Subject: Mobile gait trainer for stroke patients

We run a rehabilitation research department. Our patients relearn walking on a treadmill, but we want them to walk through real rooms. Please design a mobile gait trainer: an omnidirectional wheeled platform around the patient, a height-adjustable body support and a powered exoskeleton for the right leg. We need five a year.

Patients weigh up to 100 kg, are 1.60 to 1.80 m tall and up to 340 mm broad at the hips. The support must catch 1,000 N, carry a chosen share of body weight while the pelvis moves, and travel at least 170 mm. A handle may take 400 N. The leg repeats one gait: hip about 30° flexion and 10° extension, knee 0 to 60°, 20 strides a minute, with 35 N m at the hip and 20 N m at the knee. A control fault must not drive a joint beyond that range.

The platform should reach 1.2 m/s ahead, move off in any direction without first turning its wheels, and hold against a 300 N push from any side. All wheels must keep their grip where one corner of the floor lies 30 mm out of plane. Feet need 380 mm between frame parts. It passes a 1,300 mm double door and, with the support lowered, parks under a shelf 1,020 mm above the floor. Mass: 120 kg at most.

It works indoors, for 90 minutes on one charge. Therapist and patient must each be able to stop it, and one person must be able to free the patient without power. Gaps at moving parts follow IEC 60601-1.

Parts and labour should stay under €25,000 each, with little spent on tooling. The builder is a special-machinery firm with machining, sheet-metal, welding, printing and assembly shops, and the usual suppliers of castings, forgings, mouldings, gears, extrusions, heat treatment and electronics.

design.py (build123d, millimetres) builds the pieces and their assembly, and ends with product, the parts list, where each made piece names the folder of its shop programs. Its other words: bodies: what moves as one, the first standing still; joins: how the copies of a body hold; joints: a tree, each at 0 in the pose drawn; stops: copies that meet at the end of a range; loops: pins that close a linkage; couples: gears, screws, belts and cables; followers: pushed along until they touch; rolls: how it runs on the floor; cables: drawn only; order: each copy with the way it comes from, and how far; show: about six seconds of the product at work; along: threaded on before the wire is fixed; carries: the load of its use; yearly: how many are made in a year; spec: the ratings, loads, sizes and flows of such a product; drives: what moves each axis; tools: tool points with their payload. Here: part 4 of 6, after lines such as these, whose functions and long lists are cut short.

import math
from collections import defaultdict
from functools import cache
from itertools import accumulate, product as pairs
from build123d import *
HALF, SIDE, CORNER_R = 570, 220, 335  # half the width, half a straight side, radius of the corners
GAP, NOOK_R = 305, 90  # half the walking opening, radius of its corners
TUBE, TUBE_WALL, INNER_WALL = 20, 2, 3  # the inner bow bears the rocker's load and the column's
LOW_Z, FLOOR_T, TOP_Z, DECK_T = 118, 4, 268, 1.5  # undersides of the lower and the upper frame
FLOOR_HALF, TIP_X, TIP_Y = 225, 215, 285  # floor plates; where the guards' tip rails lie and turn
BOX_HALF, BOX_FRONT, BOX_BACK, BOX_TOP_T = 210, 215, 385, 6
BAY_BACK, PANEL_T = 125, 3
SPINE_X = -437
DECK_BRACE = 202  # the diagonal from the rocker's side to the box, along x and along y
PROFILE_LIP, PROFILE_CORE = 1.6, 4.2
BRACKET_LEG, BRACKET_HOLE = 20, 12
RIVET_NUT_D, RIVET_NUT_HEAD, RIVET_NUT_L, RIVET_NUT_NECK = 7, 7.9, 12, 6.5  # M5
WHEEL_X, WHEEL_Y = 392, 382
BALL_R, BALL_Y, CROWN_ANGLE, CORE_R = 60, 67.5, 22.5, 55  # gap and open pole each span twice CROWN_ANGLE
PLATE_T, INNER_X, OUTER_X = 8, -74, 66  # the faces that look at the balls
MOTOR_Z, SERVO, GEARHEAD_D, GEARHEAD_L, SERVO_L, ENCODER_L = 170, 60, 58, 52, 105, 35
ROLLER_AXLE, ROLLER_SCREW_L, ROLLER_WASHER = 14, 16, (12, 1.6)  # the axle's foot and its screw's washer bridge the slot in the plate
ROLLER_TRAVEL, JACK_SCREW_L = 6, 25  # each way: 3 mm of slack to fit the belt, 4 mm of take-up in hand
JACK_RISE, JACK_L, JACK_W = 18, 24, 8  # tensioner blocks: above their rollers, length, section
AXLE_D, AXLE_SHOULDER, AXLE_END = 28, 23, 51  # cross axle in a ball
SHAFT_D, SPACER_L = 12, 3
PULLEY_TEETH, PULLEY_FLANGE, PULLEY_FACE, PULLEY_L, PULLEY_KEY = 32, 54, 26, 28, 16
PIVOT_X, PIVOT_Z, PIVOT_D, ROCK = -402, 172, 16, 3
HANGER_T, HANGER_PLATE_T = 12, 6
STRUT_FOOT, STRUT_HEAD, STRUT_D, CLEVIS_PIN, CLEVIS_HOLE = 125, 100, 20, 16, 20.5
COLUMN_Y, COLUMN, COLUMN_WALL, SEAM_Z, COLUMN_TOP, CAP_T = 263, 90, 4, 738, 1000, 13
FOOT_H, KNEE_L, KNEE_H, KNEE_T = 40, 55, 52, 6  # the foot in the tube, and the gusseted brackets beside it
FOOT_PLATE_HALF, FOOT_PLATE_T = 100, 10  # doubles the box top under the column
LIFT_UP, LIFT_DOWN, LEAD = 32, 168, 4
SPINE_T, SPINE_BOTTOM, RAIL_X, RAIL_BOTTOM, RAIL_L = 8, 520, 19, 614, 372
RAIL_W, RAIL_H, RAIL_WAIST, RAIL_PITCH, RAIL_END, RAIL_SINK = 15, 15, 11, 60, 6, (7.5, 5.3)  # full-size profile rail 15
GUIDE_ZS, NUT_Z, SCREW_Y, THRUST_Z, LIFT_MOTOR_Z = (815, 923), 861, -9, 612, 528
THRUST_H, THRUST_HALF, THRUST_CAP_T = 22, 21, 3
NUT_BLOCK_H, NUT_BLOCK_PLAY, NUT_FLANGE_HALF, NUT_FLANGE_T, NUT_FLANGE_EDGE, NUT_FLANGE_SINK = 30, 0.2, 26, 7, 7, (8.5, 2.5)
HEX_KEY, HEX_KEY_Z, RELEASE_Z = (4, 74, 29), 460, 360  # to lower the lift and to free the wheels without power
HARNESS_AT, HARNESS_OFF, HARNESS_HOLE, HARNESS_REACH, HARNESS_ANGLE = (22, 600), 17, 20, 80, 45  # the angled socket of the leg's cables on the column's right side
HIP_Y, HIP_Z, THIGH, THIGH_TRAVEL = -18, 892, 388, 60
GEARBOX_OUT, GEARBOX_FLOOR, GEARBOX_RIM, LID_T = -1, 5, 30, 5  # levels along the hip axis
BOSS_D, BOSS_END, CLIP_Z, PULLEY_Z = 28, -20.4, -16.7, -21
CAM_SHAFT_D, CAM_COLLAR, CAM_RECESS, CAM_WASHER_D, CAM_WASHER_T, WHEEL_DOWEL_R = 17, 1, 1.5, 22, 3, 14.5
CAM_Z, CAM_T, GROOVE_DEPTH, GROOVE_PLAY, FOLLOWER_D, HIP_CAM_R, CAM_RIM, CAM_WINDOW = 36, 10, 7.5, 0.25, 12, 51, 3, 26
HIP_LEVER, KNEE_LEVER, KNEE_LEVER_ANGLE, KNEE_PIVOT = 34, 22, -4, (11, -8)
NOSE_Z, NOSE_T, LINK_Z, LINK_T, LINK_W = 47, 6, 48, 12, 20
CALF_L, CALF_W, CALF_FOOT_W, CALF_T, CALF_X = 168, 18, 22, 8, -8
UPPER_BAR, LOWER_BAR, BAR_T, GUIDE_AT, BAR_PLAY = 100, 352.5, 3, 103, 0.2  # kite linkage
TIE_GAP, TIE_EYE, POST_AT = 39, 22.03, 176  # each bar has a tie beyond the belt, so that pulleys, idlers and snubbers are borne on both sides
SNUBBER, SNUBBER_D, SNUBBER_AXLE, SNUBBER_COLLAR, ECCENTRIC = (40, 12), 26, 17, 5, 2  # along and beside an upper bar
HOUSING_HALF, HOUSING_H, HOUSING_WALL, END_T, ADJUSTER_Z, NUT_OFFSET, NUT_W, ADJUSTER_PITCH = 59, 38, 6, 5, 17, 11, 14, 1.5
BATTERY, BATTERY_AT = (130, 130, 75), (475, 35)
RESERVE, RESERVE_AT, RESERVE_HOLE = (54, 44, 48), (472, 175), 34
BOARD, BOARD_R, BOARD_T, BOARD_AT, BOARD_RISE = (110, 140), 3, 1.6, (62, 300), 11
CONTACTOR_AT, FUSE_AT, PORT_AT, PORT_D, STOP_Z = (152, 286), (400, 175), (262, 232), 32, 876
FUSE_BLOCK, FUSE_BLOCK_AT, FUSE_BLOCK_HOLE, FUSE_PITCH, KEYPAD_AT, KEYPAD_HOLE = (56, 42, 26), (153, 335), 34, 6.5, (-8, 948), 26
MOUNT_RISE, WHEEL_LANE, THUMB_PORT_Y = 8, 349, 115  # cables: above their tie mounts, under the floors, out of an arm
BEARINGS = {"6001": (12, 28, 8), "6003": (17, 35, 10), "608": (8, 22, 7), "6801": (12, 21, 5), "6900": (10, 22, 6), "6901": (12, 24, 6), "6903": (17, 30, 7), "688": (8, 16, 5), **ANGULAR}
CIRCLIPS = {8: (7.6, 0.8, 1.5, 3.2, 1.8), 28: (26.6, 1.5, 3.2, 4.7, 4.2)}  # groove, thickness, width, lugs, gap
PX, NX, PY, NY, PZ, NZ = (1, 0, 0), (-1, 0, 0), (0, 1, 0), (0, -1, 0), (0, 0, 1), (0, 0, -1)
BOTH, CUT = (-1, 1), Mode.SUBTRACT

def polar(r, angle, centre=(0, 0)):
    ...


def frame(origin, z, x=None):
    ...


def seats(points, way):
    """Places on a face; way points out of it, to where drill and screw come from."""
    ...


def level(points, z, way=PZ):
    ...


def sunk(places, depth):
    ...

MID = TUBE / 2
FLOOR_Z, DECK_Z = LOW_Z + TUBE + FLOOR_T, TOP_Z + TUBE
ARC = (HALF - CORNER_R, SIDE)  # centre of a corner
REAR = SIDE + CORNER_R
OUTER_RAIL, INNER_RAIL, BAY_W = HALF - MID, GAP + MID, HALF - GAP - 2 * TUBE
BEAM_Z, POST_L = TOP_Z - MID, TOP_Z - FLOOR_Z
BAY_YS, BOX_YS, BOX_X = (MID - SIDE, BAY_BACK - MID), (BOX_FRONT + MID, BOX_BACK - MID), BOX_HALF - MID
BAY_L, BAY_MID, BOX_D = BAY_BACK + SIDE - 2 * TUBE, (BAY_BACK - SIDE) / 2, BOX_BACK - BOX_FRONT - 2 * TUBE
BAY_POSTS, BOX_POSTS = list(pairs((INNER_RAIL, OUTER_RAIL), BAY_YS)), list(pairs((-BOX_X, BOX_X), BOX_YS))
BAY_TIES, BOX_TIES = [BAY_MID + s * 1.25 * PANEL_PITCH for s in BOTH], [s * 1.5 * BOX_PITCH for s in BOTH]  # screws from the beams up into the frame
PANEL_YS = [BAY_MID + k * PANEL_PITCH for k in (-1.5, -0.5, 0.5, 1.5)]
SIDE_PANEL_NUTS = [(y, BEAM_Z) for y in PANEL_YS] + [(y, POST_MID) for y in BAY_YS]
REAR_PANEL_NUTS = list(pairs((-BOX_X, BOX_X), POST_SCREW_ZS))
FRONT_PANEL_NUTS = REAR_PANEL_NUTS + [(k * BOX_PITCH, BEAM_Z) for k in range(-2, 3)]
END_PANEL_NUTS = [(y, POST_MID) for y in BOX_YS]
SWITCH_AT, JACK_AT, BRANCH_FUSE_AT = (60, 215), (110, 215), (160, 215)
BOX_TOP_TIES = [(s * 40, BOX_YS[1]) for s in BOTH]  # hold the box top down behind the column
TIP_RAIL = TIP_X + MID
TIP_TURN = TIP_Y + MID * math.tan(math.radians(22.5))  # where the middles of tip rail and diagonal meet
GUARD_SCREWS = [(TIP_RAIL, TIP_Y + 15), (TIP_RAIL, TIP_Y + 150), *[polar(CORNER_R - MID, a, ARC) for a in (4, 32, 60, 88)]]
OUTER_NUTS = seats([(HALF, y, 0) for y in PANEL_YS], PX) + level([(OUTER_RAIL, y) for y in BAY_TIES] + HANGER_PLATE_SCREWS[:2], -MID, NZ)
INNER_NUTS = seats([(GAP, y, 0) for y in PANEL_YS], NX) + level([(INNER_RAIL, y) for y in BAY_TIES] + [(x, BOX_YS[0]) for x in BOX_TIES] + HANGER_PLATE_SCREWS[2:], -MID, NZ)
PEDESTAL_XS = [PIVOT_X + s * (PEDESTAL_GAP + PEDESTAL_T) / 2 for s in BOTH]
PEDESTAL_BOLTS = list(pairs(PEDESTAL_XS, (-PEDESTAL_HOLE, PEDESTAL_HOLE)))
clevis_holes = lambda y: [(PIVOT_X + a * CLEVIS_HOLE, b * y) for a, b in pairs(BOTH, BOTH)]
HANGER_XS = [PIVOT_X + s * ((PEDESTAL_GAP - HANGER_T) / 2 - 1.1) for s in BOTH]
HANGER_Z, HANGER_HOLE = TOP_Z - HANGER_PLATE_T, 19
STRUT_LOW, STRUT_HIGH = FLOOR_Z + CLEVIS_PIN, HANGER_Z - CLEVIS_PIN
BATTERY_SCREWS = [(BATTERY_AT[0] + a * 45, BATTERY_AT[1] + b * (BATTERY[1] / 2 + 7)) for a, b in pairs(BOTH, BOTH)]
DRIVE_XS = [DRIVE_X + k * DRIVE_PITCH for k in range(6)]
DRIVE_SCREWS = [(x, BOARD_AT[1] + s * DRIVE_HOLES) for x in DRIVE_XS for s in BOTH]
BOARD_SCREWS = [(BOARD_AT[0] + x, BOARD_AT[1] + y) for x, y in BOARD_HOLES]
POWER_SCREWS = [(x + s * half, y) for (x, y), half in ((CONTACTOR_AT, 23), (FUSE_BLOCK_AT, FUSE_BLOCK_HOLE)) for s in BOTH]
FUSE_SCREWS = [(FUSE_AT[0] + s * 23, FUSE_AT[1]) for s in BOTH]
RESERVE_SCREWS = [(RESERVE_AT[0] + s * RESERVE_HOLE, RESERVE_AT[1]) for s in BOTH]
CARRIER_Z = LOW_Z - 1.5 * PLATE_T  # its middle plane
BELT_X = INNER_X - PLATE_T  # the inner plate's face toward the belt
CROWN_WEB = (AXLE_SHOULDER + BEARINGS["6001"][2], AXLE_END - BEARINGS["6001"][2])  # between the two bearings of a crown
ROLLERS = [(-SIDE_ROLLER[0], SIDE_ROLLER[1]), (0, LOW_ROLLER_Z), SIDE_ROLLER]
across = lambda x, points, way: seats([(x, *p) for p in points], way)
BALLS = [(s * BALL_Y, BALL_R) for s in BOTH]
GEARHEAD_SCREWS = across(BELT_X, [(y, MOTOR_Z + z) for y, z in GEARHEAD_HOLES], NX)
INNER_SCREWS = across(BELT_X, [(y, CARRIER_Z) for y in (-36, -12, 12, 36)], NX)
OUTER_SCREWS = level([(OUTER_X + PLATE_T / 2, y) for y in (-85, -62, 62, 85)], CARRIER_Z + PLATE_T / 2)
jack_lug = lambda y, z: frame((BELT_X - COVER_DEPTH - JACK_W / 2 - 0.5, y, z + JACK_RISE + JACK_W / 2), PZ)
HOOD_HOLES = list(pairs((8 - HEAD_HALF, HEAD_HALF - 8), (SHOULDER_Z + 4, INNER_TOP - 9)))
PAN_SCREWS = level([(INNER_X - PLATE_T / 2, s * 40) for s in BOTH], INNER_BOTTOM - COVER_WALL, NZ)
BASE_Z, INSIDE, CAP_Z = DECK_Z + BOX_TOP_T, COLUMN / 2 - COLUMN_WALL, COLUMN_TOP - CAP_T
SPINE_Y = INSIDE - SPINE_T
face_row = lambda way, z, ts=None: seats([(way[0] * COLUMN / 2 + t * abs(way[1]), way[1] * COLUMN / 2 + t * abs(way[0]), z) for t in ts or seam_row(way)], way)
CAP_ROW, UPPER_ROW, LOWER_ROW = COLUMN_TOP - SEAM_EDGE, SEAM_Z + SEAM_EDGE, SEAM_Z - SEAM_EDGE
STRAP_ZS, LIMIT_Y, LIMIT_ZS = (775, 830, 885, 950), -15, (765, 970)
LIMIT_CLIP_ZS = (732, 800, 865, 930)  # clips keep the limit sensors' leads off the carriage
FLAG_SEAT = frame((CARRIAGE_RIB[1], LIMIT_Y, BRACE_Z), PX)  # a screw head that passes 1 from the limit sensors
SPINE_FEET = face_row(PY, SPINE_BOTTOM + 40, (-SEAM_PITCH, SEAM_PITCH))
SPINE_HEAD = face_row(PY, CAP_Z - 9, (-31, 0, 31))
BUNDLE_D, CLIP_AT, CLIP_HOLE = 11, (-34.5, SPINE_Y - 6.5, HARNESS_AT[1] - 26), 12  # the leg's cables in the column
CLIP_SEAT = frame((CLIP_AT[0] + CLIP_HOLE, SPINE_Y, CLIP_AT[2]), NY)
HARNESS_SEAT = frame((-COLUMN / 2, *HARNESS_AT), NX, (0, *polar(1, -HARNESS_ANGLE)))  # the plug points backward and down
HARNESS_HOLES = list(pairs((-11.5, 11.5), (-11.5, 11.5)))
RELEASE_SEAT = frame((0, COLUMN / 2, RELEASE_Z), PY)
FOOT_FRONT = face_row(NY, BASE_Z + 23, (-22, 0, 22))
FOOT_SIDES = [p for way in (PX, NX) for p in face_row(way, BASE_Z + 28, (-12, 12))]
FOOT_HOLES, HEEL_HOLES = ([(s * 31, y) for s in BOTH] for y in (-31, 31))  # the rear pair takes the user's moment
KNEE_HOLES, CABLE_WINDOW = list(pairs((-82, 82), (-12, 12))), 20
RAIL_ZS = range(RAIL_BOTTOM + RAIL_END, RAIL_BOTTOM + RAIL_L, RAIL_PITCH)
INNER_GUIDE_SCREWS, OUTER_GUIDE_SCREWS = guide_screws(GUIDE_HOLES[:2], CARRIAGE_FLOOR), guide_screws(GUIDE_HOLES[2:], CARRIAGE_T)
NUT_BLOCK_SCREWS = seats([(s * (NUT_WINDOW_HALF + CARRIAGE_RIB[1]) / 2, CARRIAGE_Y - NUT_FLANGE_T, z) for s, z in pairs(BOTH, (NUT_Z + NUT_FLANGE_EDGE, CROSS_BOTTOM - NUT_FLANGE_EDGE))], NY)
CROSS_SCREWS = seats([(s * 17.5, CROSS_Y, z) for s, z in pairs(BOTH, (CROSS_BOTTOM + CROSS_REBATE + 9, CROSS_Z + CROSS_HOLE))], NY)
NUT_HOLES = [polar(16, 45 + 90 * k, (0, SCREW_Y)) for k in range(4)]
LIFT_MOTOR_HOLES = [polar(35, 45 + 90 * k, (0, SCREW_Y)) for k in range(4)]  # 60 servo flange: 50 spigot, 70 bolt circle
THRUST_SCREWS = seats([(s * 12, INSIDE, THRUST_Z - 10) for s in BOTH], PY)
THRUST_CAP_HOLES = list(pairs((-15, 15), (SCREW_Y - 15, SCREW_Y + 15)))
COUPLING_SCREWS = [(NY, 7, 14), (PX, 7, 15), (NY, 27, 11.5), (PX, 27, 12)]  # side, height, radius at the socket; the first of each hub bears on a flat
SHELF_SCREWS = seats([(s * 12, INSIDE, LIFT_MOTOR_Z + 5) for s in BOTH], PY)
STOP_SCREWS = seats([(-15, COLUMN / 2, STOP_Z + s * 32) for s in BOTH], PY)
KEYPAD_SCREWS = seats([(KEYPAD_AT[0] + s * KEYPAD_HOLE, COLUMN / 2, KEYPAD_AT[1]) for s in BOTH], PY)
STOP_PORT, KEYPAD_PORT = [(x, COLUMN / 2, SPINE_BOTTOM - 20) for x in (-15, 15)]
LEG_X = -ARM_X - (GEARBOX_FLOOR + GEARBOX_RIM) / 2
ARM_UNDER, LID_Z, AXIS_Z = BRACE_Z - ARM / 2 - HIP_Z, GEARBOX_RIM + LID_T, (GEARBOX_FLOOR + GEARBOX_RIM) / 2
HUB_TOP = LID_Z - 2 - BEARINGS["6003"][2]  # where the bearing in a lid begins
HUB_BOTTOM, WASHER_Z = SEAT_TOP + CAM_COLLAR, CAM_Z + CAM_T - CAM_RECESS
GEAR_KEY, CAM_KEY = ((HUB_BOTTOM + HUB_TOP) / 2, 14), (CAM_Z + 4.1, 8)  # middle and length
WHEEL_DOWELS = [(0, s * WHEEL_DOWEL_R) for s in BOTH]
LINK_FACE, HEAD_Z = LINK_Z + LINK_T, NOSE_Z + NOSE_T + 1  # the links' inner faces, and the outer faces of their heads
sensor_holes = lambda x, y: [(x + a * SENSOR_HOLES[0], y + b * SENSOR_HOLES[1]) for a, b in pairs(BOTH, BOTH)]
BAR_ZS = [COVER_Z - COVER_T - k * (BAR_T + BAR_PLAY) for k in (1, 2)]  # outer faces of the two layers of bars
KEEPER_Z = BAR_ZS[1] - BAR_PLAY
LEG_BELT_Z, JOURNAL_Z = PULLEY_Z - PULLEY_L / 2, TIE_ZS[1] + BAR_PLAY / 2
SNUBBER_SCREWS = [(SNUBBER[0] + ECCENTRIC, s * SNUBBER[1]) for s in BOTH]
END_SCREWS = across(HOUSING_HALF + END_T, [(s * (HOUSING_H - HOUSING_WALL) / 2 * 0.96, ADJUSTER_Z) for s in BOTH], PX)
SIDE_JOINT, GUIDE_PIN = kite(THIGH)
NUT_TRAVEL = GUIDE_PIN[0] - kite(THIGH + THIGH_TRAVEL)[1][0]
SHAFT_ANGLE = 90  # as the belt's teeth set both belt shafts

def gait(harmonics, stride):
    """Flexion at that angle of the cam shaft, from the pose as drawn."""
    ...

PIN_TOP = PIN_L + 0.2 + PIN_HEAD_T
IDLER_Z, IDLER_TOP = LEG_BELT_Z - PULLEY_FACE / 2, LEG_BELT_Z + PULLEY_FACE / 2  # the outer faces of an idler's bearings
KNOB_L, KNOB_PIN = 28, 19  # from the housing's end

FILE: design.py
# ---- Where each copy stands, what it moves with, and the order in which it goes in
# Set screws, lock nuts and the screws of wheels, lift and leg go in with medium-strength threadlocker; both gearboxes, both cam grooves and the cover's bush take extreme-pressure grease, and the bores of snubbers and belt rollers PTFE grease.

PLACES, BODIES = defaultdict(list), defaultdict(list, frame=[])
JOINS, JOINTS, LOOPS, COUPLES, FOLLOWERS, STOPS, DRIVES = [], [], [], [], [], [], []
CAP, BUTTON, FLAT, SET, TAPPING = "ISO4762", "ISO7380", "ISO10642", "ISO4026", "TAPPING"
SCREW_NAMES = {CAP: "Cap screw M", BUTTON: "Button screw M", FLAT: "Countersunk screw M", SET: "Set screw M", TAPPING: "Tapping screw "}
SCREWS = {}
HERE, FLIP = Pos(), Rot(180, 0, 0)
spin = lambda angle: Rot(0, 0, angle)
plain = lambda v: [round(c, 4) + 0 for c in v]
last = lambda name: f"{name}-{len(PLACES[name])}"


class Bench:
    """A group of pieces: its frame in the product, the body that it moves with, and its steps."""

    def __init__(self, at=HERE, body="frame"):
        self.at, self.body, self.steps = at, body, []

    def aside(self, at=HERE, body=None):
        return Bench(self.at * at, body or self.body)

    def point(self, p):
        return plain((self.at * Pos(p)).position)

    def way(self, v):
        return plain((self.at * Pos(v)).position - self.at.position)

    def copy(self, name, place=HERE, body=None):
        PLACES[name].append(self.at * place)
        BODIES[body or self.body].append(last(name))
        return last(name)

    def step(self, copies, way, travel, **more):
        self.steps.append({"put": copies, **({"from": self.way(way), "travel": travel} if way and self.steps else {}), **more})
        return copies

    def put(self, name, places=HERE, way=PZ, travel=40, body=None, **joins):
        """Copies that come from one side. joins: press=copy, weld=[copies]."""
        copies = self.step([self.copy(name, p, body) for p in (places if isinstance(places, list) else [places])], way, travel)
        JOINS.extend([copy, other, how] for how, others in joins.items() for other in (others if isinstance(others, list) else [others]) for copy in copies)
        return copies if isinstance(places, list) else copies[0]

    def along(self, name, places, travel, body=None):
        """Copies that each come along their own z."""
        ways = defaultdict(list)
        for p in places:
            ways[tuple(plain((p * Pos(PZ)).position - p.position))].append(p)
        return [copy for way, row in ways.items() for copy in self.put(name, row, way, travel, body)]

    def screws(self, kind, m, length, places, body=None, then=None, deep=0):
        name = f"{SCREW_NAMES[kind]}{m}x{length}"
        SCREWS[name] = kind, m, length
        copies = self.along(name, places, length + deep + (10 if then else 2), body)
        if then:
            self.detour(then)
        return copies

    def detour(self, move):
        """The last step's way out goes on with a second move."""
        step = self.steps[-1]
        step["path"] = [plain(Vector(step.pop("from")) * step.pop("travel")), self.way(move)]

    def bearing(self, size, place, way, travel, inner, outer=None, seat=None):
        rings = self.step([self.copy(f"Inner ring {size}", place, inner), self.copy(f"Outer ring {size}", place, outer)], way, travel)
        if seat:
            JOINS.append([rings[1], seat, "press"])
        return rings

    def fit(self, name, group, way=PZ, travel=60, **more):
        self.steps.append({"group": name, "steps": group.steps})
        self.steps.append({"put": ["@" + name], **({"from": self.way(way), "travel": travel} if len(self.steps) > 1 else {}), **more})

    def joint(self, name, on, at, axis, type="hinge", moves=None, **more):
        JOINTS.append({"name": name, "type": type, "on": on, "moves": moves or name, "at": self.point(at), "axis": self.way(axis), **more})

    def loop(self, a, b, at, axis):
        LOOPS.append({"between": [a, b], "at": self.point(at), "axis": self.way(axis)})


def press(a, b):
    JOINS.append([a, b, "press"])


def fit_pulley(bench, face, body, keyed=False, name="Pulley"):
    """A pulley that stands on that place, with spacer, key and set screw."""
    way = plain((face * Pos(PZ)).position - face.position)
    if not keyed:
        bench.along("Shaft spacer", [face * Pos(0, 0, -SPACER_L)], 35, body)
        bench.put("Key 4x4x20", face * Pos(0, 0, PULLEY_KEY), plain((face * Pos(PX)).position - face.position), 4, body)
    pulley = bench.put(name, face, way, 32, body)
    bench.screws(SET, 5, 5, [face * frame((12.5, 0, PULLEY_KEY), PX)], body, deep=13)
    return pulley


def stick(bench, name, on, places, body=None):
    """Self-adhesive clips."""
    JOINS.extend([clip, on, "glue"] for clip in bench.along(name, places, 5, body))


# Wheel units

BALL_ANGLES = (90, 90 - 2 * CROWN_ANGLE)  # one ball bears while the other turns its gap or pole to the floor
UNITS, TREADS = {}, defaultdict(list)


def ball(unit, name, place):
    shaft = unit.aside(place, name)
    shaft.joint(name, unit.body, (0, 0, 0), PZ)
    rod = shaft.put("Ball shaft")
    shaft.put("Cross axle", Rot(0, 90, 0), PZ, 100)
    shaft.put("Dowel 4x28", frame((0, -AXLE_D / 2, 0), PY), PY, 30, press=rod)
    for side, way in ((1, PX), (2, NX)):
        crown = shaft.aside(frame((0, 0, 0), way), f"{name} crown {side}")
        crown.joint(crown.body, name, (0, 0, AXLE_END), PZ)
        core = crown.put("Crown core")
        TREADS[name].append(crown.put("Crown tread", HERE, PZ, 40, overmould=core))
        crown.bearing("6001", Pos(0, 0, AXLE_SHOULDER), NZ, 12, name, seat=core)
        crown.put("Crown spacer", HERE, PZ, 28, name)
        crown.bearing("6001", Pos(0, 0, CROWN_WEB[1]), PZ, 15, name, seat=core)
        shaft.fit(crown.body, crown, way, 32)
        shaft.screws(BUTTON, 8, 12, [frame(Vector(way) * AXLE_END, way)])
    return shaft


def tensioner(unit, name, y, z):
    roller = unit.aside(frame((BELT_X, y, z), NX))
    roller.put("Roller axle")
    roller.put("Belt roller", HERE, NZ, 35, name)
    roller.joint(name, unit.body, (0, 0, 10), PZ)
    unit.fit(name, roller, NX, 10)
    unit.along("Cap screw M6x16 with washer", across(INNER_X, [(y, z)], PX), ROLLER_SCREW_L + 2)
    unit.put("Jack block", frame((INNER_X, y, z + JACK_RISE), PX, PY), PX, 3)
    unit.screws(CAP, 3, 16, across(INNER_X + JACK_W, [(y + s * 8, z + JACK_RISE) for s in BOTH], PX))
    unit.screws(CAP, 4, JACK_SCREW_L, level([(INNER_X + JACK_W / 2, y)], z + 5 + JACK_SCREW_L))


def wheel_unit(side, name, sx, sy):
    flip = {(1, 1): HERE, (1, -1): FLIP, (-1, 1): Rot(0, 180, 0), (-1, -1): spin(180)}[sx, sy]
    side.put("Seat ring", Pos(0, 0, LOW_Z - PLATE_T / 2) * flip, NZ, 20, weld=last("Lower bow"))
    place = Pos(sx * WHEEL_X, sy * WHEEL_Y) * spin(math.degrees(math.atan2(sy, sx)))
    unit, wheel = side.aside(place), f"{name} wheel"
    UNITS[name] = unit
    shafts = {f"{name} ball {k + 1}": Pos(0, y, z) * Rot(0, 90, 0) * spin(BALL_ANGLES[k]) for k, (y, z) in enumerate(BALLS)}
    inner = unit.put("Inner plate")
    tensioner(unit, f"{name} roller 2", *ROLLERS[1])
    outer = unit.aside()
    plate = outer.put("Outer plate")
    for body, shaft in shafts.items():
        ring = unit.bearing("6901", shaft * Pos(0, 0, INNER_X - BEARINGS["6901"][2]), PX, 10, body, seat=inner)[0]
        unit.fit(body, ball(unit, body, shaft), PX, 50)
        press(ring, last("Ball shaft"))
        press(outer.bearing("6901", shaft * Pos(0, 0, OUTER_X), NX, 10, body, seat=plate)[0], last("Ball shaft"))
    unit.fit(f"{name} outer plate", outer, PX, 15)
    unit.put("Wheel carrier", place.inverse() * Pos(0, 0, CARRIER_Z) * flip, PZ, 120)
    unit.screws(FLAT, 4, 16, INNER_SCREWS)
    unit.screws(CAP, 4, 16, OUTER_SCREWS)
    for k in (0, 2):
        tensioner(unit, f"{name} roller {k + 1}", *ROLLERS[k])
    return unit, flip, shafts, wheel


def wheel_drive(side, unit, flip, shafts, wheel):
    side.fit(f"{wheel} unit", unit, NZ, 110)
    side.screws(BUTTON, 6, 14, [frame(((flip * Pos(p)).position + Vector(0, 0, CARRIER_Z - PLATE_T / 2)), NZ) for p in GUARD_SCREWS])
    drive, output = Bench(unit.at, unit.body), frame((INNER_X, 0, MOTOR_Z), NX, PZ)
    drive.steps = side.steps
    servo = [drive.copy(part, Pos(INNER_X, 0, MOTOR_Z)) for part in ("Wheel gearhead", "Wheel motor", "Wheel encoder", "Encoder plug")] + [drive.copy("Wheel output", output, wheel)]
    drive.step(servo, PX, 45)
    drive.screws(FLAT, 5, 16, GEARHEAD_SCREWS)
    drive.joint(wheel, unit.body, (INNER_X, 0, MOTOR_Z), PX)
    driver = fit_pulley(drive, output * Pos(0, 0, PLATE_T + 1), wheel, keyed=True)
    driven = {body: fit_pulley(drive, shaft * Pos(0, 0, BELT_X - 1) * FLIP, body, name="Plain pulley") for body, shaft in shafts.items()}
    belt = drive.step([drive.copy("Wheel belt")], None, 0, in_place="threaded")[0]  # with the rollers slack: over the motor's flanged pulley first, then sideways onto the plain ones
    COUPLES.extend({"follows": body, "drive": wheel, "between": [pulley, driver], "belt": belt} for body, pulley in driven.items())
    DRIVES.append({"joint": wheel, "by": [servo[0], servo[-1]], "rated": 11, "peak": 11, "speed": 900, "brake": True})
    for name, lugs, way, travel, screws in (("Belt pan", ROLLERS[1:2], NX, 50, (BUTTON, 4, 10, PAN_SCREWS)), ("Belt hood", ROLLERS[::2], PZ, 110, (TAPPING, 3.5, 19, across(INNER_X, HOOD_HOLES, PX)))):
        cover = drive.aside()
        copy = cover.put(name)
        cover.put("Insert M4", [jack_lug(*p) for p in lugs], PZ, 10, press=copy)  # melted in with a hot tip
        drive.fit(copy, cover, way, travel)
        drive.screws(*screws)
    drive.screws(CAP, 4, JACK_SCREW_L, sunk([jack_lug(*p) for p in ROLLERS], -ROLLER_TRAVEL))


# Frames


def lower_frame(body, sx):
    """One half of the bottom frame with its two wheel units; the right half is the left one turned over."""
    side = Bench(body=body)
    half = Pos(0, 0, LOW_Z + MID) * (HERE if sx > 0 else Rot(0, 180, 0))
    lay = lambda name, x, y, angle, *to: side.put(name, half * Pos(x, y) * spin(angle) * (FLIP if sx < 0 and name in ("Inner rail", "Cross tube", "Rear tip rail", "Stub tube") else HERE), weld=list(to))
    bow = side.put("Lower bow", half)
    rungs = [lay("Cross tube", INNER_RAIL + MID, y, 0, bow) for y in ((MID - SIDE, SIDE - MID) if sx > 0 else (MID - SIDE, 0, SIDE - MID))]
    rail = lay("Inner rail", INNER_RAIL, -FLOOR_HALF, 90, *rungs)
    ends = [side.put("Tip block", half * turn * Pos(ARC[0], REAR - TUBE), weld=bow) for turn in (FLIP, HERE)]
    lay("Diagonal tube", TIP_RAIL, -TIP_TURN, 45, rail, lay("Front tip rail", TIP_RAIL, TUBE - REAR, 90, ends[0]))
    tip = lay("Rear tip rail", TIP_RAIL, BOX_FRONT + TUBE, 90, ends[1])
    front = lay("Box front tube", -BOX_HALF, BOX_YS[0], 0, rail, tip) if sx > 0 else lay("Stub tube", TIP_X, BOX_YS[0], 0, rail, tip)
    lay("Gusset tube", TIP_TURN - MID, BOX_FRONT + TUBE, 135, tip, front)
    if sx > 0:
        rear = lay("Box rear tube", -BOX_HALF, BOX_YS[1], 0, tip)
        for x in (-BOX_X, BOX_X):
            lay("Box end tube", x, BOX_FRONT + TUBE, 90, front, rear)
        side.put("Box floor", Pos(0, 0, FLOOR_Z), weld=[front, rear])
    side.put("Left floor" if sx > 0 else "Right floor", Pos(0, 0, FLOOR_Z), weld=[bow, rail])
    for rung, y in zip(rungs[:: len(rungs) - 1], (MID - SIDE, SIDE - MID)):
        stick(side, "Tie mount", rung, [frame((sx * WHEEL_LANE, y, LOW_Z), NZ, PY)])
    for unit in [wheel_unit(side, f"{end} {'left' if sx > 0 else 'right'}", sx, sy) for end, sy in (("front", -1), ("rear", 1))]:
        wheel_drive(side, *unit)
    return side


def upper_frame():
    top = Bench(Pos(0, 0, TOP_Z + MID))
    lay = lambda name, x, y, angle, *to: top.put(name, Pos(x, y) * spin(angle), weld=list(to))
    outer = top.put("Outer bow")
    rungs = [lay("Cross tube", x, y, 0, outer) for x in (MID - OUTER_RAIL, INNER_RAIL + MID) for y in BAY_YS]
    ribs = [lay("Rib tube", x, BOX_FRONT + TUBE, 90, outer) for x in (-BOX_X, BOX_X)]
    inner = top.put("Inner bow", weld=rungs + ribs)
    lay("Spine tube", SPINE_X, BAY_YS[0] + MID, 90, *rungs[:2])
    spine = lay("Rear spine tube", SPINE_X, BAY_BACK, 90, rungs[1])
    lay("Deck brace", SPINE_X + MID, BOX_YS[1] - MID - DECK_BRACE, 45, spine, lay("Rear link tube", SPINE_X + MID, BOX_YS[1], 0, ribs[0], spine))
    tie = lay("Box top tube", MID - BOX_X, BOX_YS[1], 0, *ribs)
    for cap, x, bow in (("Tube cap", OUTER_RAIL, outer), ("Inner cap", INNER_RAIL, inner)):
        top.put(cap, [frame((s * x, -SIDE, 0), NY, PX) for s in BOTH], NY, 5, weld=bow)
    top.put("Deck", Pos(0, 0, MID), weld=[outer, inner])
    rows = [(outer, OUTER_NUTS), (inner, INNER_NUTS), (tie, level(pairs(BOX_TIES, BOX_YS[1:]), -MID, NZ) + level(BOX_TOP_TIES, MID)), *[(rib, level([p], MID)) for rib, p in zip(ribs, BOX_POSTS[1::2])]]
    JOINS.extend([nut, rail, "crimp"] for rail, places in rows for nut in top.along("Rivet nut", places, RIVET_NUT_L + 2))
    return top


def on_face(way, d, points):
    """Places on an upright face that lies d from the origin along its normal's axis; points are (along it, height)."""
    return seats([(d, u, z) if way[0] else (u, d, z) for u, z in points], way)


PANELS = [("Side panel", frame((HALF, 0, 0), PX, PY), PX, HALF, SIDE_PANEL_NUTS), ("Side panel", frame((GAP - PANEL_T, 0, 0), PX, PY), NX, GAP, SIDE_PANEL_NUTS),
          ("End panel", frame((BOX_HALF, 0, 0), PX, PY), PX, BOX_HALF, END_PANEL_NUTS), ("End panel", frame((-BOX_HALF - PANEL_T, 0, 0), PX, PY), NX, -BOX_HALF, END_PANEL_NUTS),
          ("Rear panel", frame((0, BOX_BACK + PANEL_T, 0), NY, PX), PY, BOX_BACK, REAR_PANEL_NUTS), ("Front panel", frame((0, BOX_FRONT, 0), NY, PX), NY, BOX_FRONT, FRONT_PANEL_NUTS)]
BRACKETS = [frame((x, BAY_YS[0], z), up, way) for z, up in ((FLOOR_Z, PZ), (BEAM_Z - MID, NZ)) for x, way in ((INNER_RAIL + MID, PX), (OUTER_RAIL - MID, NX))]
BRACKET_SCREWS = [[b * frame((BRACKET_HOLE, 0, 3), PZ), b * frame((3, 0, BRACKET_HOLE), PX)] for b in BRACKETS]
SLOT_SEATS = [p for _, _, way, d, points in PANELS for p in on_face(way, d, points)] + sunk([p for pair in BRACKET_SCREWS for p in pair if p.position.Z > FLOOR_Z + 4], 3)


def slot_nuts(bench, start, way, length):
    """The nuts that slide into one profile."""
    inside = lambda v: 0 < v.dot(Vector(way)) < length and abs(v.cross(Vector(way)).length - MID) < 0.1
    nuts = [p for p in SLOT_SEATS if inside(p.position - Vector(start))]
    for p in sorted(nuts, key=lambda p: p.position.dot(Vector(way))):
        normal = (p * Pos(PZ)).position - p.position
        bench.put("Slot nut", frame(p.position - normal * PROFILE_LIP, normal, way), way, length + 10)


def electrics(base):
    base.put("Battery", Pos(*BATTERY_AT, FLOOR_Z), PZ, 130)
    base.screws(BUTTON, 4, 8, level(BATTERY_SCREWS, FLOOR_Z + 4))
    base.put("Servo drive", [Pos(x, BOARD_AT[1], FLOOR_Z) for x in DRIVE_XS], PZ, 130)
    base.put("Contactor", Pos(*CONTACTOR_AT, FLOOR_Z), PZ, 130)
    base.put("Fuse holder", Pos(*FUSE_AT, FLOOR_Z), PZ, 130)
    base.put("Fuse block", Pos(*FUSE_BLOCK_AT, FLOOR_Z), PZ, 130)
    base.put("Reserve battery", Pos(*RESERVE_AT, FLOOR_Z), PZ, 130)
    base.screws(CAP, 4, 8, level(DRIVE_SCREWS + POWER_SCREWS + FUSE_SCREWS + RESERVE_SCREWS, FLOOR_Z + 4))
    base.put("Board spacer", [Pos(*p, FLOOR_Z) for p in BOARD_SCREWS], PZ, 130)
    base.put("Controller board", Pos(*BOARD_AT, FLOOR_Z + BOARD_RISE), PZ, 130)
    base.screws(CAP, 3, 16, level(BOARD_SCREWS, FLOOR_Z + BOARD_RISE + BOARD_T))


def bay_and_box(base):
    posts = BAY_POSTS + BOX_POSTS
    base.put("Post", [Pos(x, y, FLOOR_Z) for x, y in posts])
    base.screws(BUTTON, 5, 16, level(posts, LOW_Z + TUBE - TUBE_WALL, NZ))
    for x, y in posts:
        slot_nuts(base, (x, y, FLOOR_Z), PZ, POST_L)
    base.put("Corner bracket", BRACKETS[:2], NY, 25)
    base.screws(BUTTON, 4, 8, [down for down, _ in BRACKET_SCREWS[:2]])
    beams = [("Bay side beam", (x, BAY_YS[0] + MID), PY, BAY_L) for x in (INNER_RAIL, OUTER_RAIL)] + [("Bay cross beam", (INNER_RAIL + MID, y), PX, BAY_W) for y in BAY_YS]
    beams += [("Box long beam", (MID - BOX_X, y), PX, 2 * (BOX_X - MID)) for y in BOX_YS] + [("Box cross beam", (x, BOX_YS[0] + MID), PY, BOX_D) for x in (-BOX_X, BOX_X)]
    for name, at, way, length in beams:
        rail, place = base.aside(), frame((*at, BEAM_Z), way, PZ)
        copy = rail.put(name, place)
        slot_nuts(rail, (*at, BEAM_Z), way, length)
        rail.screws(BUTTON, 5, 10, [place * frame((0, 0, -PROFILE_LIP), NZ), place * frame((0, 0, length + PROFILE_LIP), PZ)])
        if at[1] == BAY_YS[0]:
            rail.put("Corner bracket", BRACKETS[2:], NZ, 10)
            rail.screws(BUTTON, 5, 8, [up for up, _ in BRACKET_SCREWS[2:]])
        base.fit(copy, rail, PZ, 45)
    for _, p in BRACKET_SCREWS:
        base.screws(BUTTON, 5, 8, [p], then=(0, -30, 0))


def panels(base):
    for name, place, way, d, points in PANELS:
        sheet = base.aside(place)
        panel = sheet.put(name)
        if name == "End panel":
            sheet.step([sheet.copy("Grommet 32", Pos(PORT_AT[0], PORT_AT[1] - 6))], PZ, 10)
        if name == "Rear panel":
            sheet.put("Main switch", Pos(*SWITCH_AT) * FLIP, NZ, 20, snap=panel)
            sheet.put("Charge socket", Pos(*JACK_AT) * FLIP, NZ, 15)
            sheet.put("Panel fuse", Pos(*BRANCH_FUSE_AT) * FLIP, NZ, 30)
        if len(sheet.steps) > 1:
            base.fit(panel, sheet, way, 20)
        else:
            base.step([panel], way, 20)
        base.screws(BUTTON, 5, 8, sunk(on_face(way, d, points), -PANEL_T))
        if name == "Side panel":
            base.screws(BUTTON, 5, 16, sunk(on_face(way, d, [(y, TOP_Z + MID) for y in PANEL_YS]), -PANEL_T))

def suspension(rocker):
    rocker.joint("rocker", "frame", (PIVOT_X, 0, PIVOT_Z), PX, range=[-ROCK, ROCK], holds_by="load")
    rocker.put("Pedestal", [Pos(x, 0, FLOOR_Z) for x in PEDESTAL_XS])
    rocker.screws(CAP, 6, 20, level(PEDESTAL_BOLTS, FLOOR_Z + 8))
    rocker.along("Nylon nut M6", level(PEDESTAL_BOLTS, FLOOR_Z - FLOOR_T, NZ), 12)
    for x, s in zip(HANGER_XS, BOTH):
        hanger = rocker.aside(body="frame")
        copy = hanger.put("Hanger", Pos(x, 0, PIVOT_Z))
        hanger.put("Bush 16", frame((x + s * HANGER_T / 2, 0, PIVOT_Z), (-s, 0, 0)), (s, 0, 0), 15, press=copy)
        rocker.fit(copy, hanger, PZ, 50)
    rocker.put("Pivot shaft", frame((PIVOT_X, 0, PIVOT_Z), PX), PX, 135)
    rocker.screws(SET, 5, 8, level([(x, 0) for x in PEDESTAL_XS], PIVOT_Z + PIVOT_D / 2 + 7.98))
    plate = rocker.aside(body="frame")
    plate.put("Hanger plate", Pos(0, 0, HANGER_Z))
    for bench, y, z, up, turn, length in ((rocker, STRUT_FOOT, FLOOR_Z, PZ, HERE, 16), (plate, STRUT_HEAD, HANGER_Z, NZ, FLIP, 10)):
        bench.put("Clevis", [Pos(PIVOT_X, s * y, z) * turn for s in BOTH], up)
        bench.screws(CAP, 5, length, level(clevis_holes(y), z + 5 * up[2], up))
    rocker.along("Nylon nut M5", level(clevis_holes(STRUT_FOOT), FLOOR_Z - FLOOR_T, NZ), 12)
    rocker.fit("hanger plate", plate, PZ, 30)
    rocker.screws(FLAT, 6, 16, level(pairs(HANGER_XS, (-HANGER_HOLE, HANGER_HOLE)), TOP_Z), "frame")
    for s, end in zip(BOTH, ("front", "rear")):
        foot, head = Vector(PIVOT_X, s * STRUT_FOOT, STRUT_LOW), Vector(PIVOT_X, s * STRUT_HEAD, STRUT_HIGH)
        place = frame(foot, head - foot, PX)
        body, rod = rocker.step([rocker.copy("Strut body", place, f"{end} strut"), rocker.copy("Strut rod", place, f"{end} strut rod")], (0, s, 0), 45)
        for p, on in ((foot, "rocker"), (head, "frame")):
            rocker.put("Shoulder screw", frame(p + Vector(11, 0, 0), PX), PX, 28, on)
        rocker.joint(f"{end} strut", "frame", head, PX)
        rocker.joint(f"{end} strut rod", f"{end} strut", foot, (head - foot).normalized(), "slide")
        rocker.loop(f"{end} strut rod", "rocker", foot, PX)
        STOPS.append({"joint": "rocker", "at": s * ROCK, "between": [rod, body]})


# Column


def lift(column):
    unit = column.aside()
    unit.put("Lift spine")
    rails = unit.put("Guide rail", [Pos(s * RAIL_X, 0) for s in BOTH], NY, 15)
    unit.screws(CAP, 4, 16, seats([(s * RAIL_X, SPINE_Y - RAIL_H + RAIL_SINK[1], z) for s in BOTH for z in RAIL_ZS], NY))
    for z in GUIDE_ZS:
        unit.put("Guide block", [Pos(s * RAIL_X, 0, z) for s in BOTH], PZ, 210, "carriage")
    unit.put("Carriage plate", HERE, NY, 15, "carriage")
    unit.screws(CAP, 4, 8, INNER_GUIDE_SCREWS, "carriage")
    unit.screws(CAP, 4, 12, OUTER_GUIDE_SCREWS, "carriage")
    unit.screws(CAP, 4, 8, [FLAG_SEAT], "carriage")
    screw = unit.aside(Pos(0, SCREW_Y), "carriage")
    spindle, nut = screw.step([screw.copy("Ball screw", Pos(0, 0, THRUST_Z), "lift screw"), screw.copy("Ball nut", Pos(0, 0, NUT_Z) * spin(90))], None, 0)
    screw.put("Nut block", Pos(0, -SCREW_Y), PZ, 140)
    screw.screws(CAP, 4, 20, level([(x, y - SCREW_Y) for x, y in NUT_HOLES], NUT_Z - 10, NZ))
    press(screw.bearing("688", Pos(0, 0, CAP_Z), PZ, 10, "lift screw", "frame")[0], spindle)  # on the bench, while the screw's foot can stand on an anvil
    unit.fit("ball screw", screw, NY, 50)
    unit.screws(BUTTON, 4, 12, sunk(NUT_BLOCK_SCREWS, NUT_FLANGE_SINK[1]), "carriage")  # tightened last, with the flange up against the cross plate
    unit.put("Cross plate", HERE, NY, 15, "carriage")
    unit.screws(FLAT, 6, 25, sunk(CROSS_SCREWS, 1), "carriage")
    support = unit.aside()
    thrust = support.put("Thrust block")
    for k in (2, 1):
        support.bearing("7200", Pos(0, SCREW_Y, THRUST_Z - k * BEARINGS["7200"][2]), PZ, 22, "lift screw", seat=thrust)
    support.put("Thrust cap", HERE, PZ, 10)
    support.screws(FLAT, 4, 10, level(THRUST_CAP_HOLES, THRUST_Z + THRUST_CAP_T))
    unit.fit("thrust block", support, NZ, 60)
    unit.screws(FLAT, 5, 20, THRUST_SCREWS)
    under = THRUST_Z - 2 * BEARINGS["7200"][2]
    unit.put("Lock spacer", Pos(0, SCREW_Y, under - 5), NZ, 40, "lift screw")
    unit.put("Lock nut M10", Pos(0, SCREW_Y, under - 10), NZ, 35, "lift screw")
    coupling = Pos(0, SCREW_Y, LIFT_MOTOR_Z + 14)
    unit.put("Coupling", coupling, NZ, 20, "lift screw")
    motor = unit.aside()
    parts = motor.step([motor.copy(name, Pos(0, SCREW_Y, LIFT_MOTOR_Z), body) for name, body in (("Lift motor", None), ("Lift motor shaft", "lift screw"))], None, 0)
    motor.put("Motor shelf")
    motor.screws(CAP, 5, 16, level(LIFT_MOTOR_HOLES, LIFT_MOTOR_Z + 10))
    unit.fit("lift motor", motor, NZ, 25)
    unit.screws(FLAT, 5, 20, SHELF_SCREWS)
    unit.screws(SET, 4, 8, [coupling * frame(Vector(way) * r + Vector(0, 0, z), way) for way, z, r in COUPLING_SCREWS], "lift screw")
    unit.put("Cable clip", Pos(CLIP_AT), NY, 15)
    unit.screws(BUTTON, 4, 8, sunk([CLIP_SEAT], -2))
    unit.joint("lift", "frame", (0, SPINE_Y, GUIDE_ZS[0]), PZ, "slide", "carriage", range=[-LIFT_DOWN, LIFT_UP])
    unit.joint("lift screw", "frame", (0, SCREW_Y, THRUST_Z), PZ)
    COUPLES.append({"follows": "lift screw", "drive": "lift", "ratio": -360 / LEAD, "between": [spindle, nut], "unit": True})
    DRIVES.append({"joint": "lift", "by": parts, "rated": 1790, "peak": 2700, "speed": 150, "brake": True})  # the screw runs back freely: held at a set current, the brace bears a set weight and follows the pelvis
    return unit


def column():
    post = Bench(Pos(0, COLUMN_Y))
    post.put("Box top", Pos(0, 0, DECK_Z))
    post.put("Column foot")
    post.screws(FLAT, 6, 16, level(FOOT_HOLES, DECK_Z, NZ))
    post.put("Foot plate", Pos(0, 0, DECK_Z), NZ, 20)
    post.screws(CAP, 8, 30, level(HEEL_HOLES, DECK_Z - FOOT_PLATE_T, NZ))
    post.put("Column tube", HERE, PZ, 50)
    post.screws(FLAT, 4, 12, FOOT_FRONT)
    post.put("Column bracket", [spin(a) * Pos(COLUMN / 2, 0, BASE_Z) for a in (0, 180)])
    post.screws(CAP, 8, 20, sunk(FOOT_SIDES, -KNEE_T))
    post.screws(CAP, 8, 30, level(KNEE_HOLES, BASE_Z + KNEE_T))
    post.along("Nut M8", level(KNEE_HOLES, DECK_Z - FOOT_PLATE_T, NZ), 12)
    post.fit("lift", lift(post), PZ, 370)
    post.screws(FLAT, 4, 10, face_row(PY, LOWER_ROW) + SPINE_FEET)
    strap = post.aside()
    strap.put("Side strap")
    sensors = [frame((INSIDE - COLUMN_WALL, LIMIT_Y, z), NX, PY) for z in LIMIT_ZS]
    strap.along("Limit sensor", sensors, 10)
    strap.screws(CAP, 3, 8, sunk(sensors, -4.5))
    stick(strap, "Lead clip", last("Side strap"), [frame((INSIDE - COLUMN_WALL, LIMIT_Y, z), NX, PZ) for z in LIMIT_CLIP_ZS])
    post.fit("side strap", strap, PZ, 15)
    post.detour((30, 0, 0))
    post.put("Side strap", spin(180), PZ, 280)
    post.put("Front strap", HERE, PZ, 20)
    post.screws(FLAT, 4, 8, [p for way in (PX, NX, NY) for p in face_row(way, LOWER_ROW)])
    post.put("Column cap", HERE, PZ, 20)
    for name, way in (("Casing back", PY), ("Casing left", PX), ("Casing right", NX), ("Casing front", NY)):
        post.put(name, HERE, *((PZ, 270) if way[0] else (way, 20)))  # the sides slide down behind the cross plate
        post.screws(FLAT, 4, 12, face_row(way, CAP_ROW))
        post.screws(FLAT, 4, 10 if way == PY else 8, face_row(way, UPPER_ROW))
    post.screws(FLAT, 4, 10, SPINE_HEAD)
    post.screws(FLAT, 3, 8, [p for way in (PX, NX) for z in STRAP_ZS for p in face_row(way, z, (0,))])
    post.put("Grommet 6", seats([(x, INSIDE, z) for x, _, z in (STOP_PORT, KEYPAD_PORT)], PY), PY, 8, snap=last("Column tube"))
    station = frame((STOP_PORT[0], COLUMN / 2, STOP_Z), PY, PX)
    post.step([post.copy("Stop box", station), post.copy("Stop button", station * frame((-35, 0, 22), NX))], PY, 20)
    post.put("Keypad", frame((KEYPAD_AT[0], COLUMN / 2, KEYPAD_AT[1]), PY, NX), PY, 20)
    post.screws(CAP, 4, 14, sunk(STOP_SCREWS + KEYPAD_SCREWS, -4))
    stick(post, "Tie mount", last("Casing back"), [frame((x, COLUMN / 2, STRAP_ZS[0]), PY, PZ) for x, _, _ in (STOP_PORT, KEYPAD_PORT)])
    post.along("Release button", [RELEASE_SEAT], 25)
    holder = frame((0, COLUMN / 2, HEX_KEY_Z), PY, NX)
    stick(post, "Key clip", last("Column tube"), [holder * Pos(0, -20)])
    post.put("Hex key", holder * Pos(0, 0, 6), PZ, 60, clamp=last("Key clip"))
    post.step([post.copy("Harness socket", HARNESS_SEAT), post.copy("Harness plug", HARNESS_SEAT * frame((0, 0, HARNESS_OFF), PX))], NX, 20)
    post.screws(CAP, 3, 8, [HARNESS_SEAT * p for p in level(HARNESS_HOLES, 4)])
    return post


# Leg


def gear_train(box, name, cam, key_angle, wheels):
    """Belt shaft and cam shaft in a gearbox that lies open."""
    case, pulley, high = last(f"{name.capitalize()} box"), f"{name} pulley", BEARINGS["6801"][2]
    low = box.bearing("6801", Pos(0, 0, PULLEY_Z + SPACER_L), PZ, 60, pulley, seat=case)[0]
    spindle = box.aside(body=pulley)
    pinion = spindle.put("Belt shaft", spin(SHAFT_ANGLE), press=low)
    press(spindle.bearing("6801", Pos(0, 0, GEARBOX_FLOOR - 1 - high), NZ, 65, pulley, box.body)[0], pinion)
    spindle.put("Bearing spacer", Pos(0, 0, PULLEY_Z + SPACER_L + high), NZ, 60)
    box.fit(f"{name} belt shaft", spindle, PZ, 90)  # a tube through the boss backs the lower inner ring
    shaft = box.aside(Pos(*cam) * spin(key_angle), f"{name} cam")
    rod = shaft.put("Cam shaft")
    ring, outer = shaft.bearing("6903", Pos(0, 0, GEARBOX_OUT + 1), NZ, 10, shaft.body, box.body)
    press(ring, rod)
    press(outer, case)
    shaft.put("Gear key", Pos(0, 0, GEAR_KEY[0]), PX, 5)
    gears = [shaft.put(wheels[0], HERE, PZ, 50)]
    for wheel in wheels[1:]:
        shaft.put("Dowel 4x12", [Pos(*p, HUB_BOTTOM + 0.5) for p in WHEEL_DOWELS], PZ, 10, press=gears[0])
        gears.append(shaft.put(wheel, HERE, PZ, 50))
    box.fit(f"{name} cam shaft", shaft, PZ, 40)
    box.joint(pulley, box.body, (0, 0, 0), NZ)
    box.joint(shaft.body, box.body, (*cam, 0), NZ)
    return pinion, gears


def close_box(box, name, cam, key_angle, dowels, screws):
    case, body = last(f"{name.capitalize()} box"), f"{name} cam"
    box.put("Dowel 3x12", [Pos(*p, GEARBOX_RIM - 7) for p in dowels], PZ, 15, press=case)
    cover = box.aside()
    press(cover.bearing("6003", Pos(*cam, HUB_TOP), NZ, 12, body, seat=cover.put(f"{name.capitalize()} lid"))[0], last("Cam shaft"))
    box.fit(f"{name} lid", cover, PZ, 25)
    box.screws(FLAT, 3, 10, level(screws, LID_Z))
    shaft = Pos(*cam) * spin(key_angle)
    box.put("Cam spacer", shaft * Pos(0, 0, CAM_Z - SPACER_L), PZ, 20, body)
    box.put("Cam key", shaft * Pos(0, 0, CAM_KEY[0]), (*polar(1, key_angle), 0), 5, body)
    disc = box.put(f"{name.capitalize()} cam", shaft * Pos(0, 0, CAM_Z), PZ, 15, body)
    box.put("Cam washer", shaft * Pos(0, 0, WASHER_Z), PZ, 6, body)
    box.screws(BUTTON, 6, 16, level([cam], WASHER_Z + CAM_WASHER_T), body)
    return disc


def link(box, name, piece, body, pivot, follower, sensor, under, disc, axis, span):
    """Thigh or calf link with its bush, follower and tension sensor, on the pin of its bridge."""
    bar = box.aside(Pos(*pivot), body)
    copy = bar.put(piece)
    bar.put("Bush 14", Pos(0, 0, HEAD_Z), NZ, 14, press=copy)
    roller = bar.step([bar.copy(part, Pos(*follower, LINK_Z)) for part in ("Follower stud", "Follower roller")], NZ, 15)[1]
    bar.put("Tension sensor", Pos(*sensor, under), NZ, 10)
    bar.screws(FLAT, 3, round(LINK_FACE - under + 8), level(sensor_holes(*sensor), LINK_FACE))
    box.fit(body, bar, PZ, 25)
    box.put("Pivot pin", Pos(*pivot, HEAD_Z - 1), PZ, 15)
    box.screws(FLAT, 6, 20, level([pivot], HEAD_Z - 1 + PIN_TOP))
    box.joint(name, box.body, (*pivot, HEAD_Z), axis, moves=body, range=span, holds_by=[roller, disc])
    FOLLOWERS.append({"joint": name, "between": [roller, disc], "pushed": True})


def swing(harmonics):
    angles = [gait(harmonics, stride) for stride in range(360)]
    return [math.floor(min(angles) - 0.5), math.ceil(max(angles) + 0.5)]


def adjuster(cover):
    unit = cover.aside(Pos(0, GUIDE_PIN[1]), "adjuster")
    screw = unit.put("Adjuster screw", frame((0, 0, ADJUSTER_Z), NX, PY), body="knob")
    front = unit.put("Front nut", Pos(-GUIDE_PIN[0], 0), NX, 45, "front nut")
    rear = unit.put("Rear nut", Pos(GUIDE_PIN[0], 0) * spin(180), PX, 25, "rear nut")
    unit.put("Adjuster housing")
    for turn, way in ((HERE, PX), (spin(180), NX)):
        unit.put("Housing end", turn, way, 30)
        unit.screws(FLAT, 3, 10, [turn * p for p in END_SCREWS])
    seat = frame((-HOUSING_HALF - END_T, 0, ADJUSTER_Z), NX, PY)
    knob = unit.put("Knob", seat, NX, 30, "knob")
    unit.put("Dowel 3x18", seat * frame((-9, 0, KNOB_PIN), PX), PY, 20, "knob", press=knob)
    unit.joint("front nut", "front lower bar", (-GUIDE_PIN[0], 0, 0), PZ)
    unit.joint("adjuster", "front nut", (0, 0, ADJUSTER_Z), NX, "slide")
    unit.joint("knob", "adjuster", (0, 0, ADJUSTER_Z), NX, range=[0, round(NUT_TRAVEL / ADJUSTER_PITCH * 360)])
    unit.joint("rear nut", "adjuster", (0, 0, ADJUSTER_Z), NX, "slide")
    unit.loop("rear nut", "rear lower bar", (GUIDE_PIN[0], 0, 0), PZ)
    COUPLES.append({"follows": "adjuster", "drive": "knob", "ratio": ADJUSTER_PITCH / 360, "between": [screw, front]})
    COUPLES.append({"follows": "rear nut", "drive": "knob", "ratio": ADJUSTER_PITCH / 360, "between": [rear, screw], "left": True})
    return unit


KITE_ENDS = {"front": -1, "rear": 1}
KITE_JOINTS = {end: (s * SIDE_JOINT[0], SIDE_JOINT[1]) for end, s in KITE_ENDS.items()}


def bar_place(layer, end, which):
    a, b = ((0, 0), KITE_JOINTS[end]) if which == "upper" else (KITE_JOINTS[end], (0, -THIGH))
    return frame((*a, BAR_ZS[layer]), PZ, (b[0] - a[0], b[1] - a[1], 0))


KITE_BARS = [(*bar, bar_place(*bar)) for bar in ((0, "front", "upper"), (0, "rear", "lower"), (1, "rear", "upper"), (1, "front", "lower"))]


def leg_cover(leg):
    cover = leg.aside(body="thigh")
    plate = cover.put("Cover plate")
    bars = {}
    for layer, end, which, place in KITE_BARS:
        bar = cover.aside(place, f"{end} {which} bar")
        bars[end, layer] = bar.put(f"{which.capitalize()} bar"), bar.body
        if which == "lower":
            bar.put("Eye bush", Pos(LOWER_BAR, 0), PZ, 8, press=bars[end, layer][0])
        cover.fit(bar.body, bar, NZ, 10)
    cover.put("Cover bush", HERE, NZ, 25, press=plate)
    for end, at in KITE_JOINTS.items():
        bar, body = bars[end, 1]
        cover.put("Idler pin", Pos(*at), NZ, 15, body, press=bar)
        idler = cover.aside(Pos(*at), f"{end} idler")
        wheel = idler.put("Idler")
        for z, way in ((IDLER_Z, NZ), (IDLER_TOP - BEARINGS["608"][2], PZ)):
            idler.bearing("608", Pos(0, 0, z), way, 12, body, seat=wheel)
        cover.fit(idler.body, idler, NZ, 40)
        cover.put("Circlip 8", Pos(*at, IDLER_Z - CIRCLIPS[8][1]), NZ, 12, body)
        cover.joint(f"{end} upper bar", "thigh", (0, 0, KEEPER_Z), PZ)
        cover.joint(f"{end} lower bar", f"{end} upper bar", (*at, KEEPER_Z), PZ)
        cover.joint(idler.body, body, (*at, LEG_BELT_Z), PZ)
        cover.loop(f"{end} lower bar", "knee box", (0, -THIGH, KEEPER_Z), PZ)
    cover.fit("adjuster", adjuster(cover), PZ, 20)
    for end, s in KITE_ENDS.items():
        cover.put("Guide pin", Pos(s * GUIDE_PIN[0], GUIDE_PIN[1]), NZ, 20, f"{end} nut")
        cover.screws(CAP, 5, 20, level([(s * GUIDE_PIN[0], GUIDE_PIN[1])], KEEPER_Z - 2, NZ), f"{end} nut")
    return cover


def ties(leg, shafts):
    """Beyond the belt, each bar gets its tie: an upper one on the snubber's axle, a lower one on a spacer."""
    for shaft, y, name, body in zip(shafts, (0, -THIGH), ("hip", "knee"), ("front upper bar", "rear lower bar")):
        ring = leg.bearing("6900", Pos(0, y, JOURNAL_Z), NZ, 10, f"{name} pulley", body)[0]
        JOINS.append([ring, shaft, "glue"])  # slid on with retaining compound: a press would bear on the balls in the closed gearbox
    for layer, end, which, place in KITE_BARS:
        bar, s = leg.aside(place, f"{end} {which} bar"), KITE_ENDS[end]
        bar.steps = leg.steps
        if which == "upper":
            snubber = bar.aside(Pos(SNUBBER[0], s * SNUBBER[1]) * (Pos(0, 0, -TIE_GAP) if layer else FLIP))  # its collar passes the other layer
            snubber.put("Snubber axle")
            snubber.put("Snubber", HERE, PZ, 40, f"{end} snubber")
            snubber.joint(f"{end} snubber", bar.body, (0, 0, TIE_GAP / 2), PZ)
            bar.fit(f"{end} snubber", snubber, NZ, 50)
        else:
            bar.put("Tie spacer", Pos(POST_AT, 0, -TIE_GAP), NZ, 50)
        bar.put(f"{which.capitalize()} tie", Pos(0, 0, -TIE_GAP - BAR_T), NZ, 10)
        bar.screws(FLAT, 5, 45, level([SNUBBER_SCREWS[s > 0] if which == "upper" else (POST_AT, 0)], -TIE_GAP - BAR_T, NZ))


CALF_BACK = KNEE_PIVOT[0] + CALF_X + CALF_W / 2
LEAD_CLIPS = [("Thigh link", "thigh", LINK_W / 2, -100, LINK_Z + LINK_T / 2), ("Thigh sleeve", "thigh", LINK_W / 2, -230, LINK_Z + LINK_T / 2), ("Calf link", "calf", CALF_BACK, -THIGH - 90, LINK_FACE - CALF_T / 2)]
LEG = frame((LEG_X, HIP_Y, HIP_Z), PX, PY)
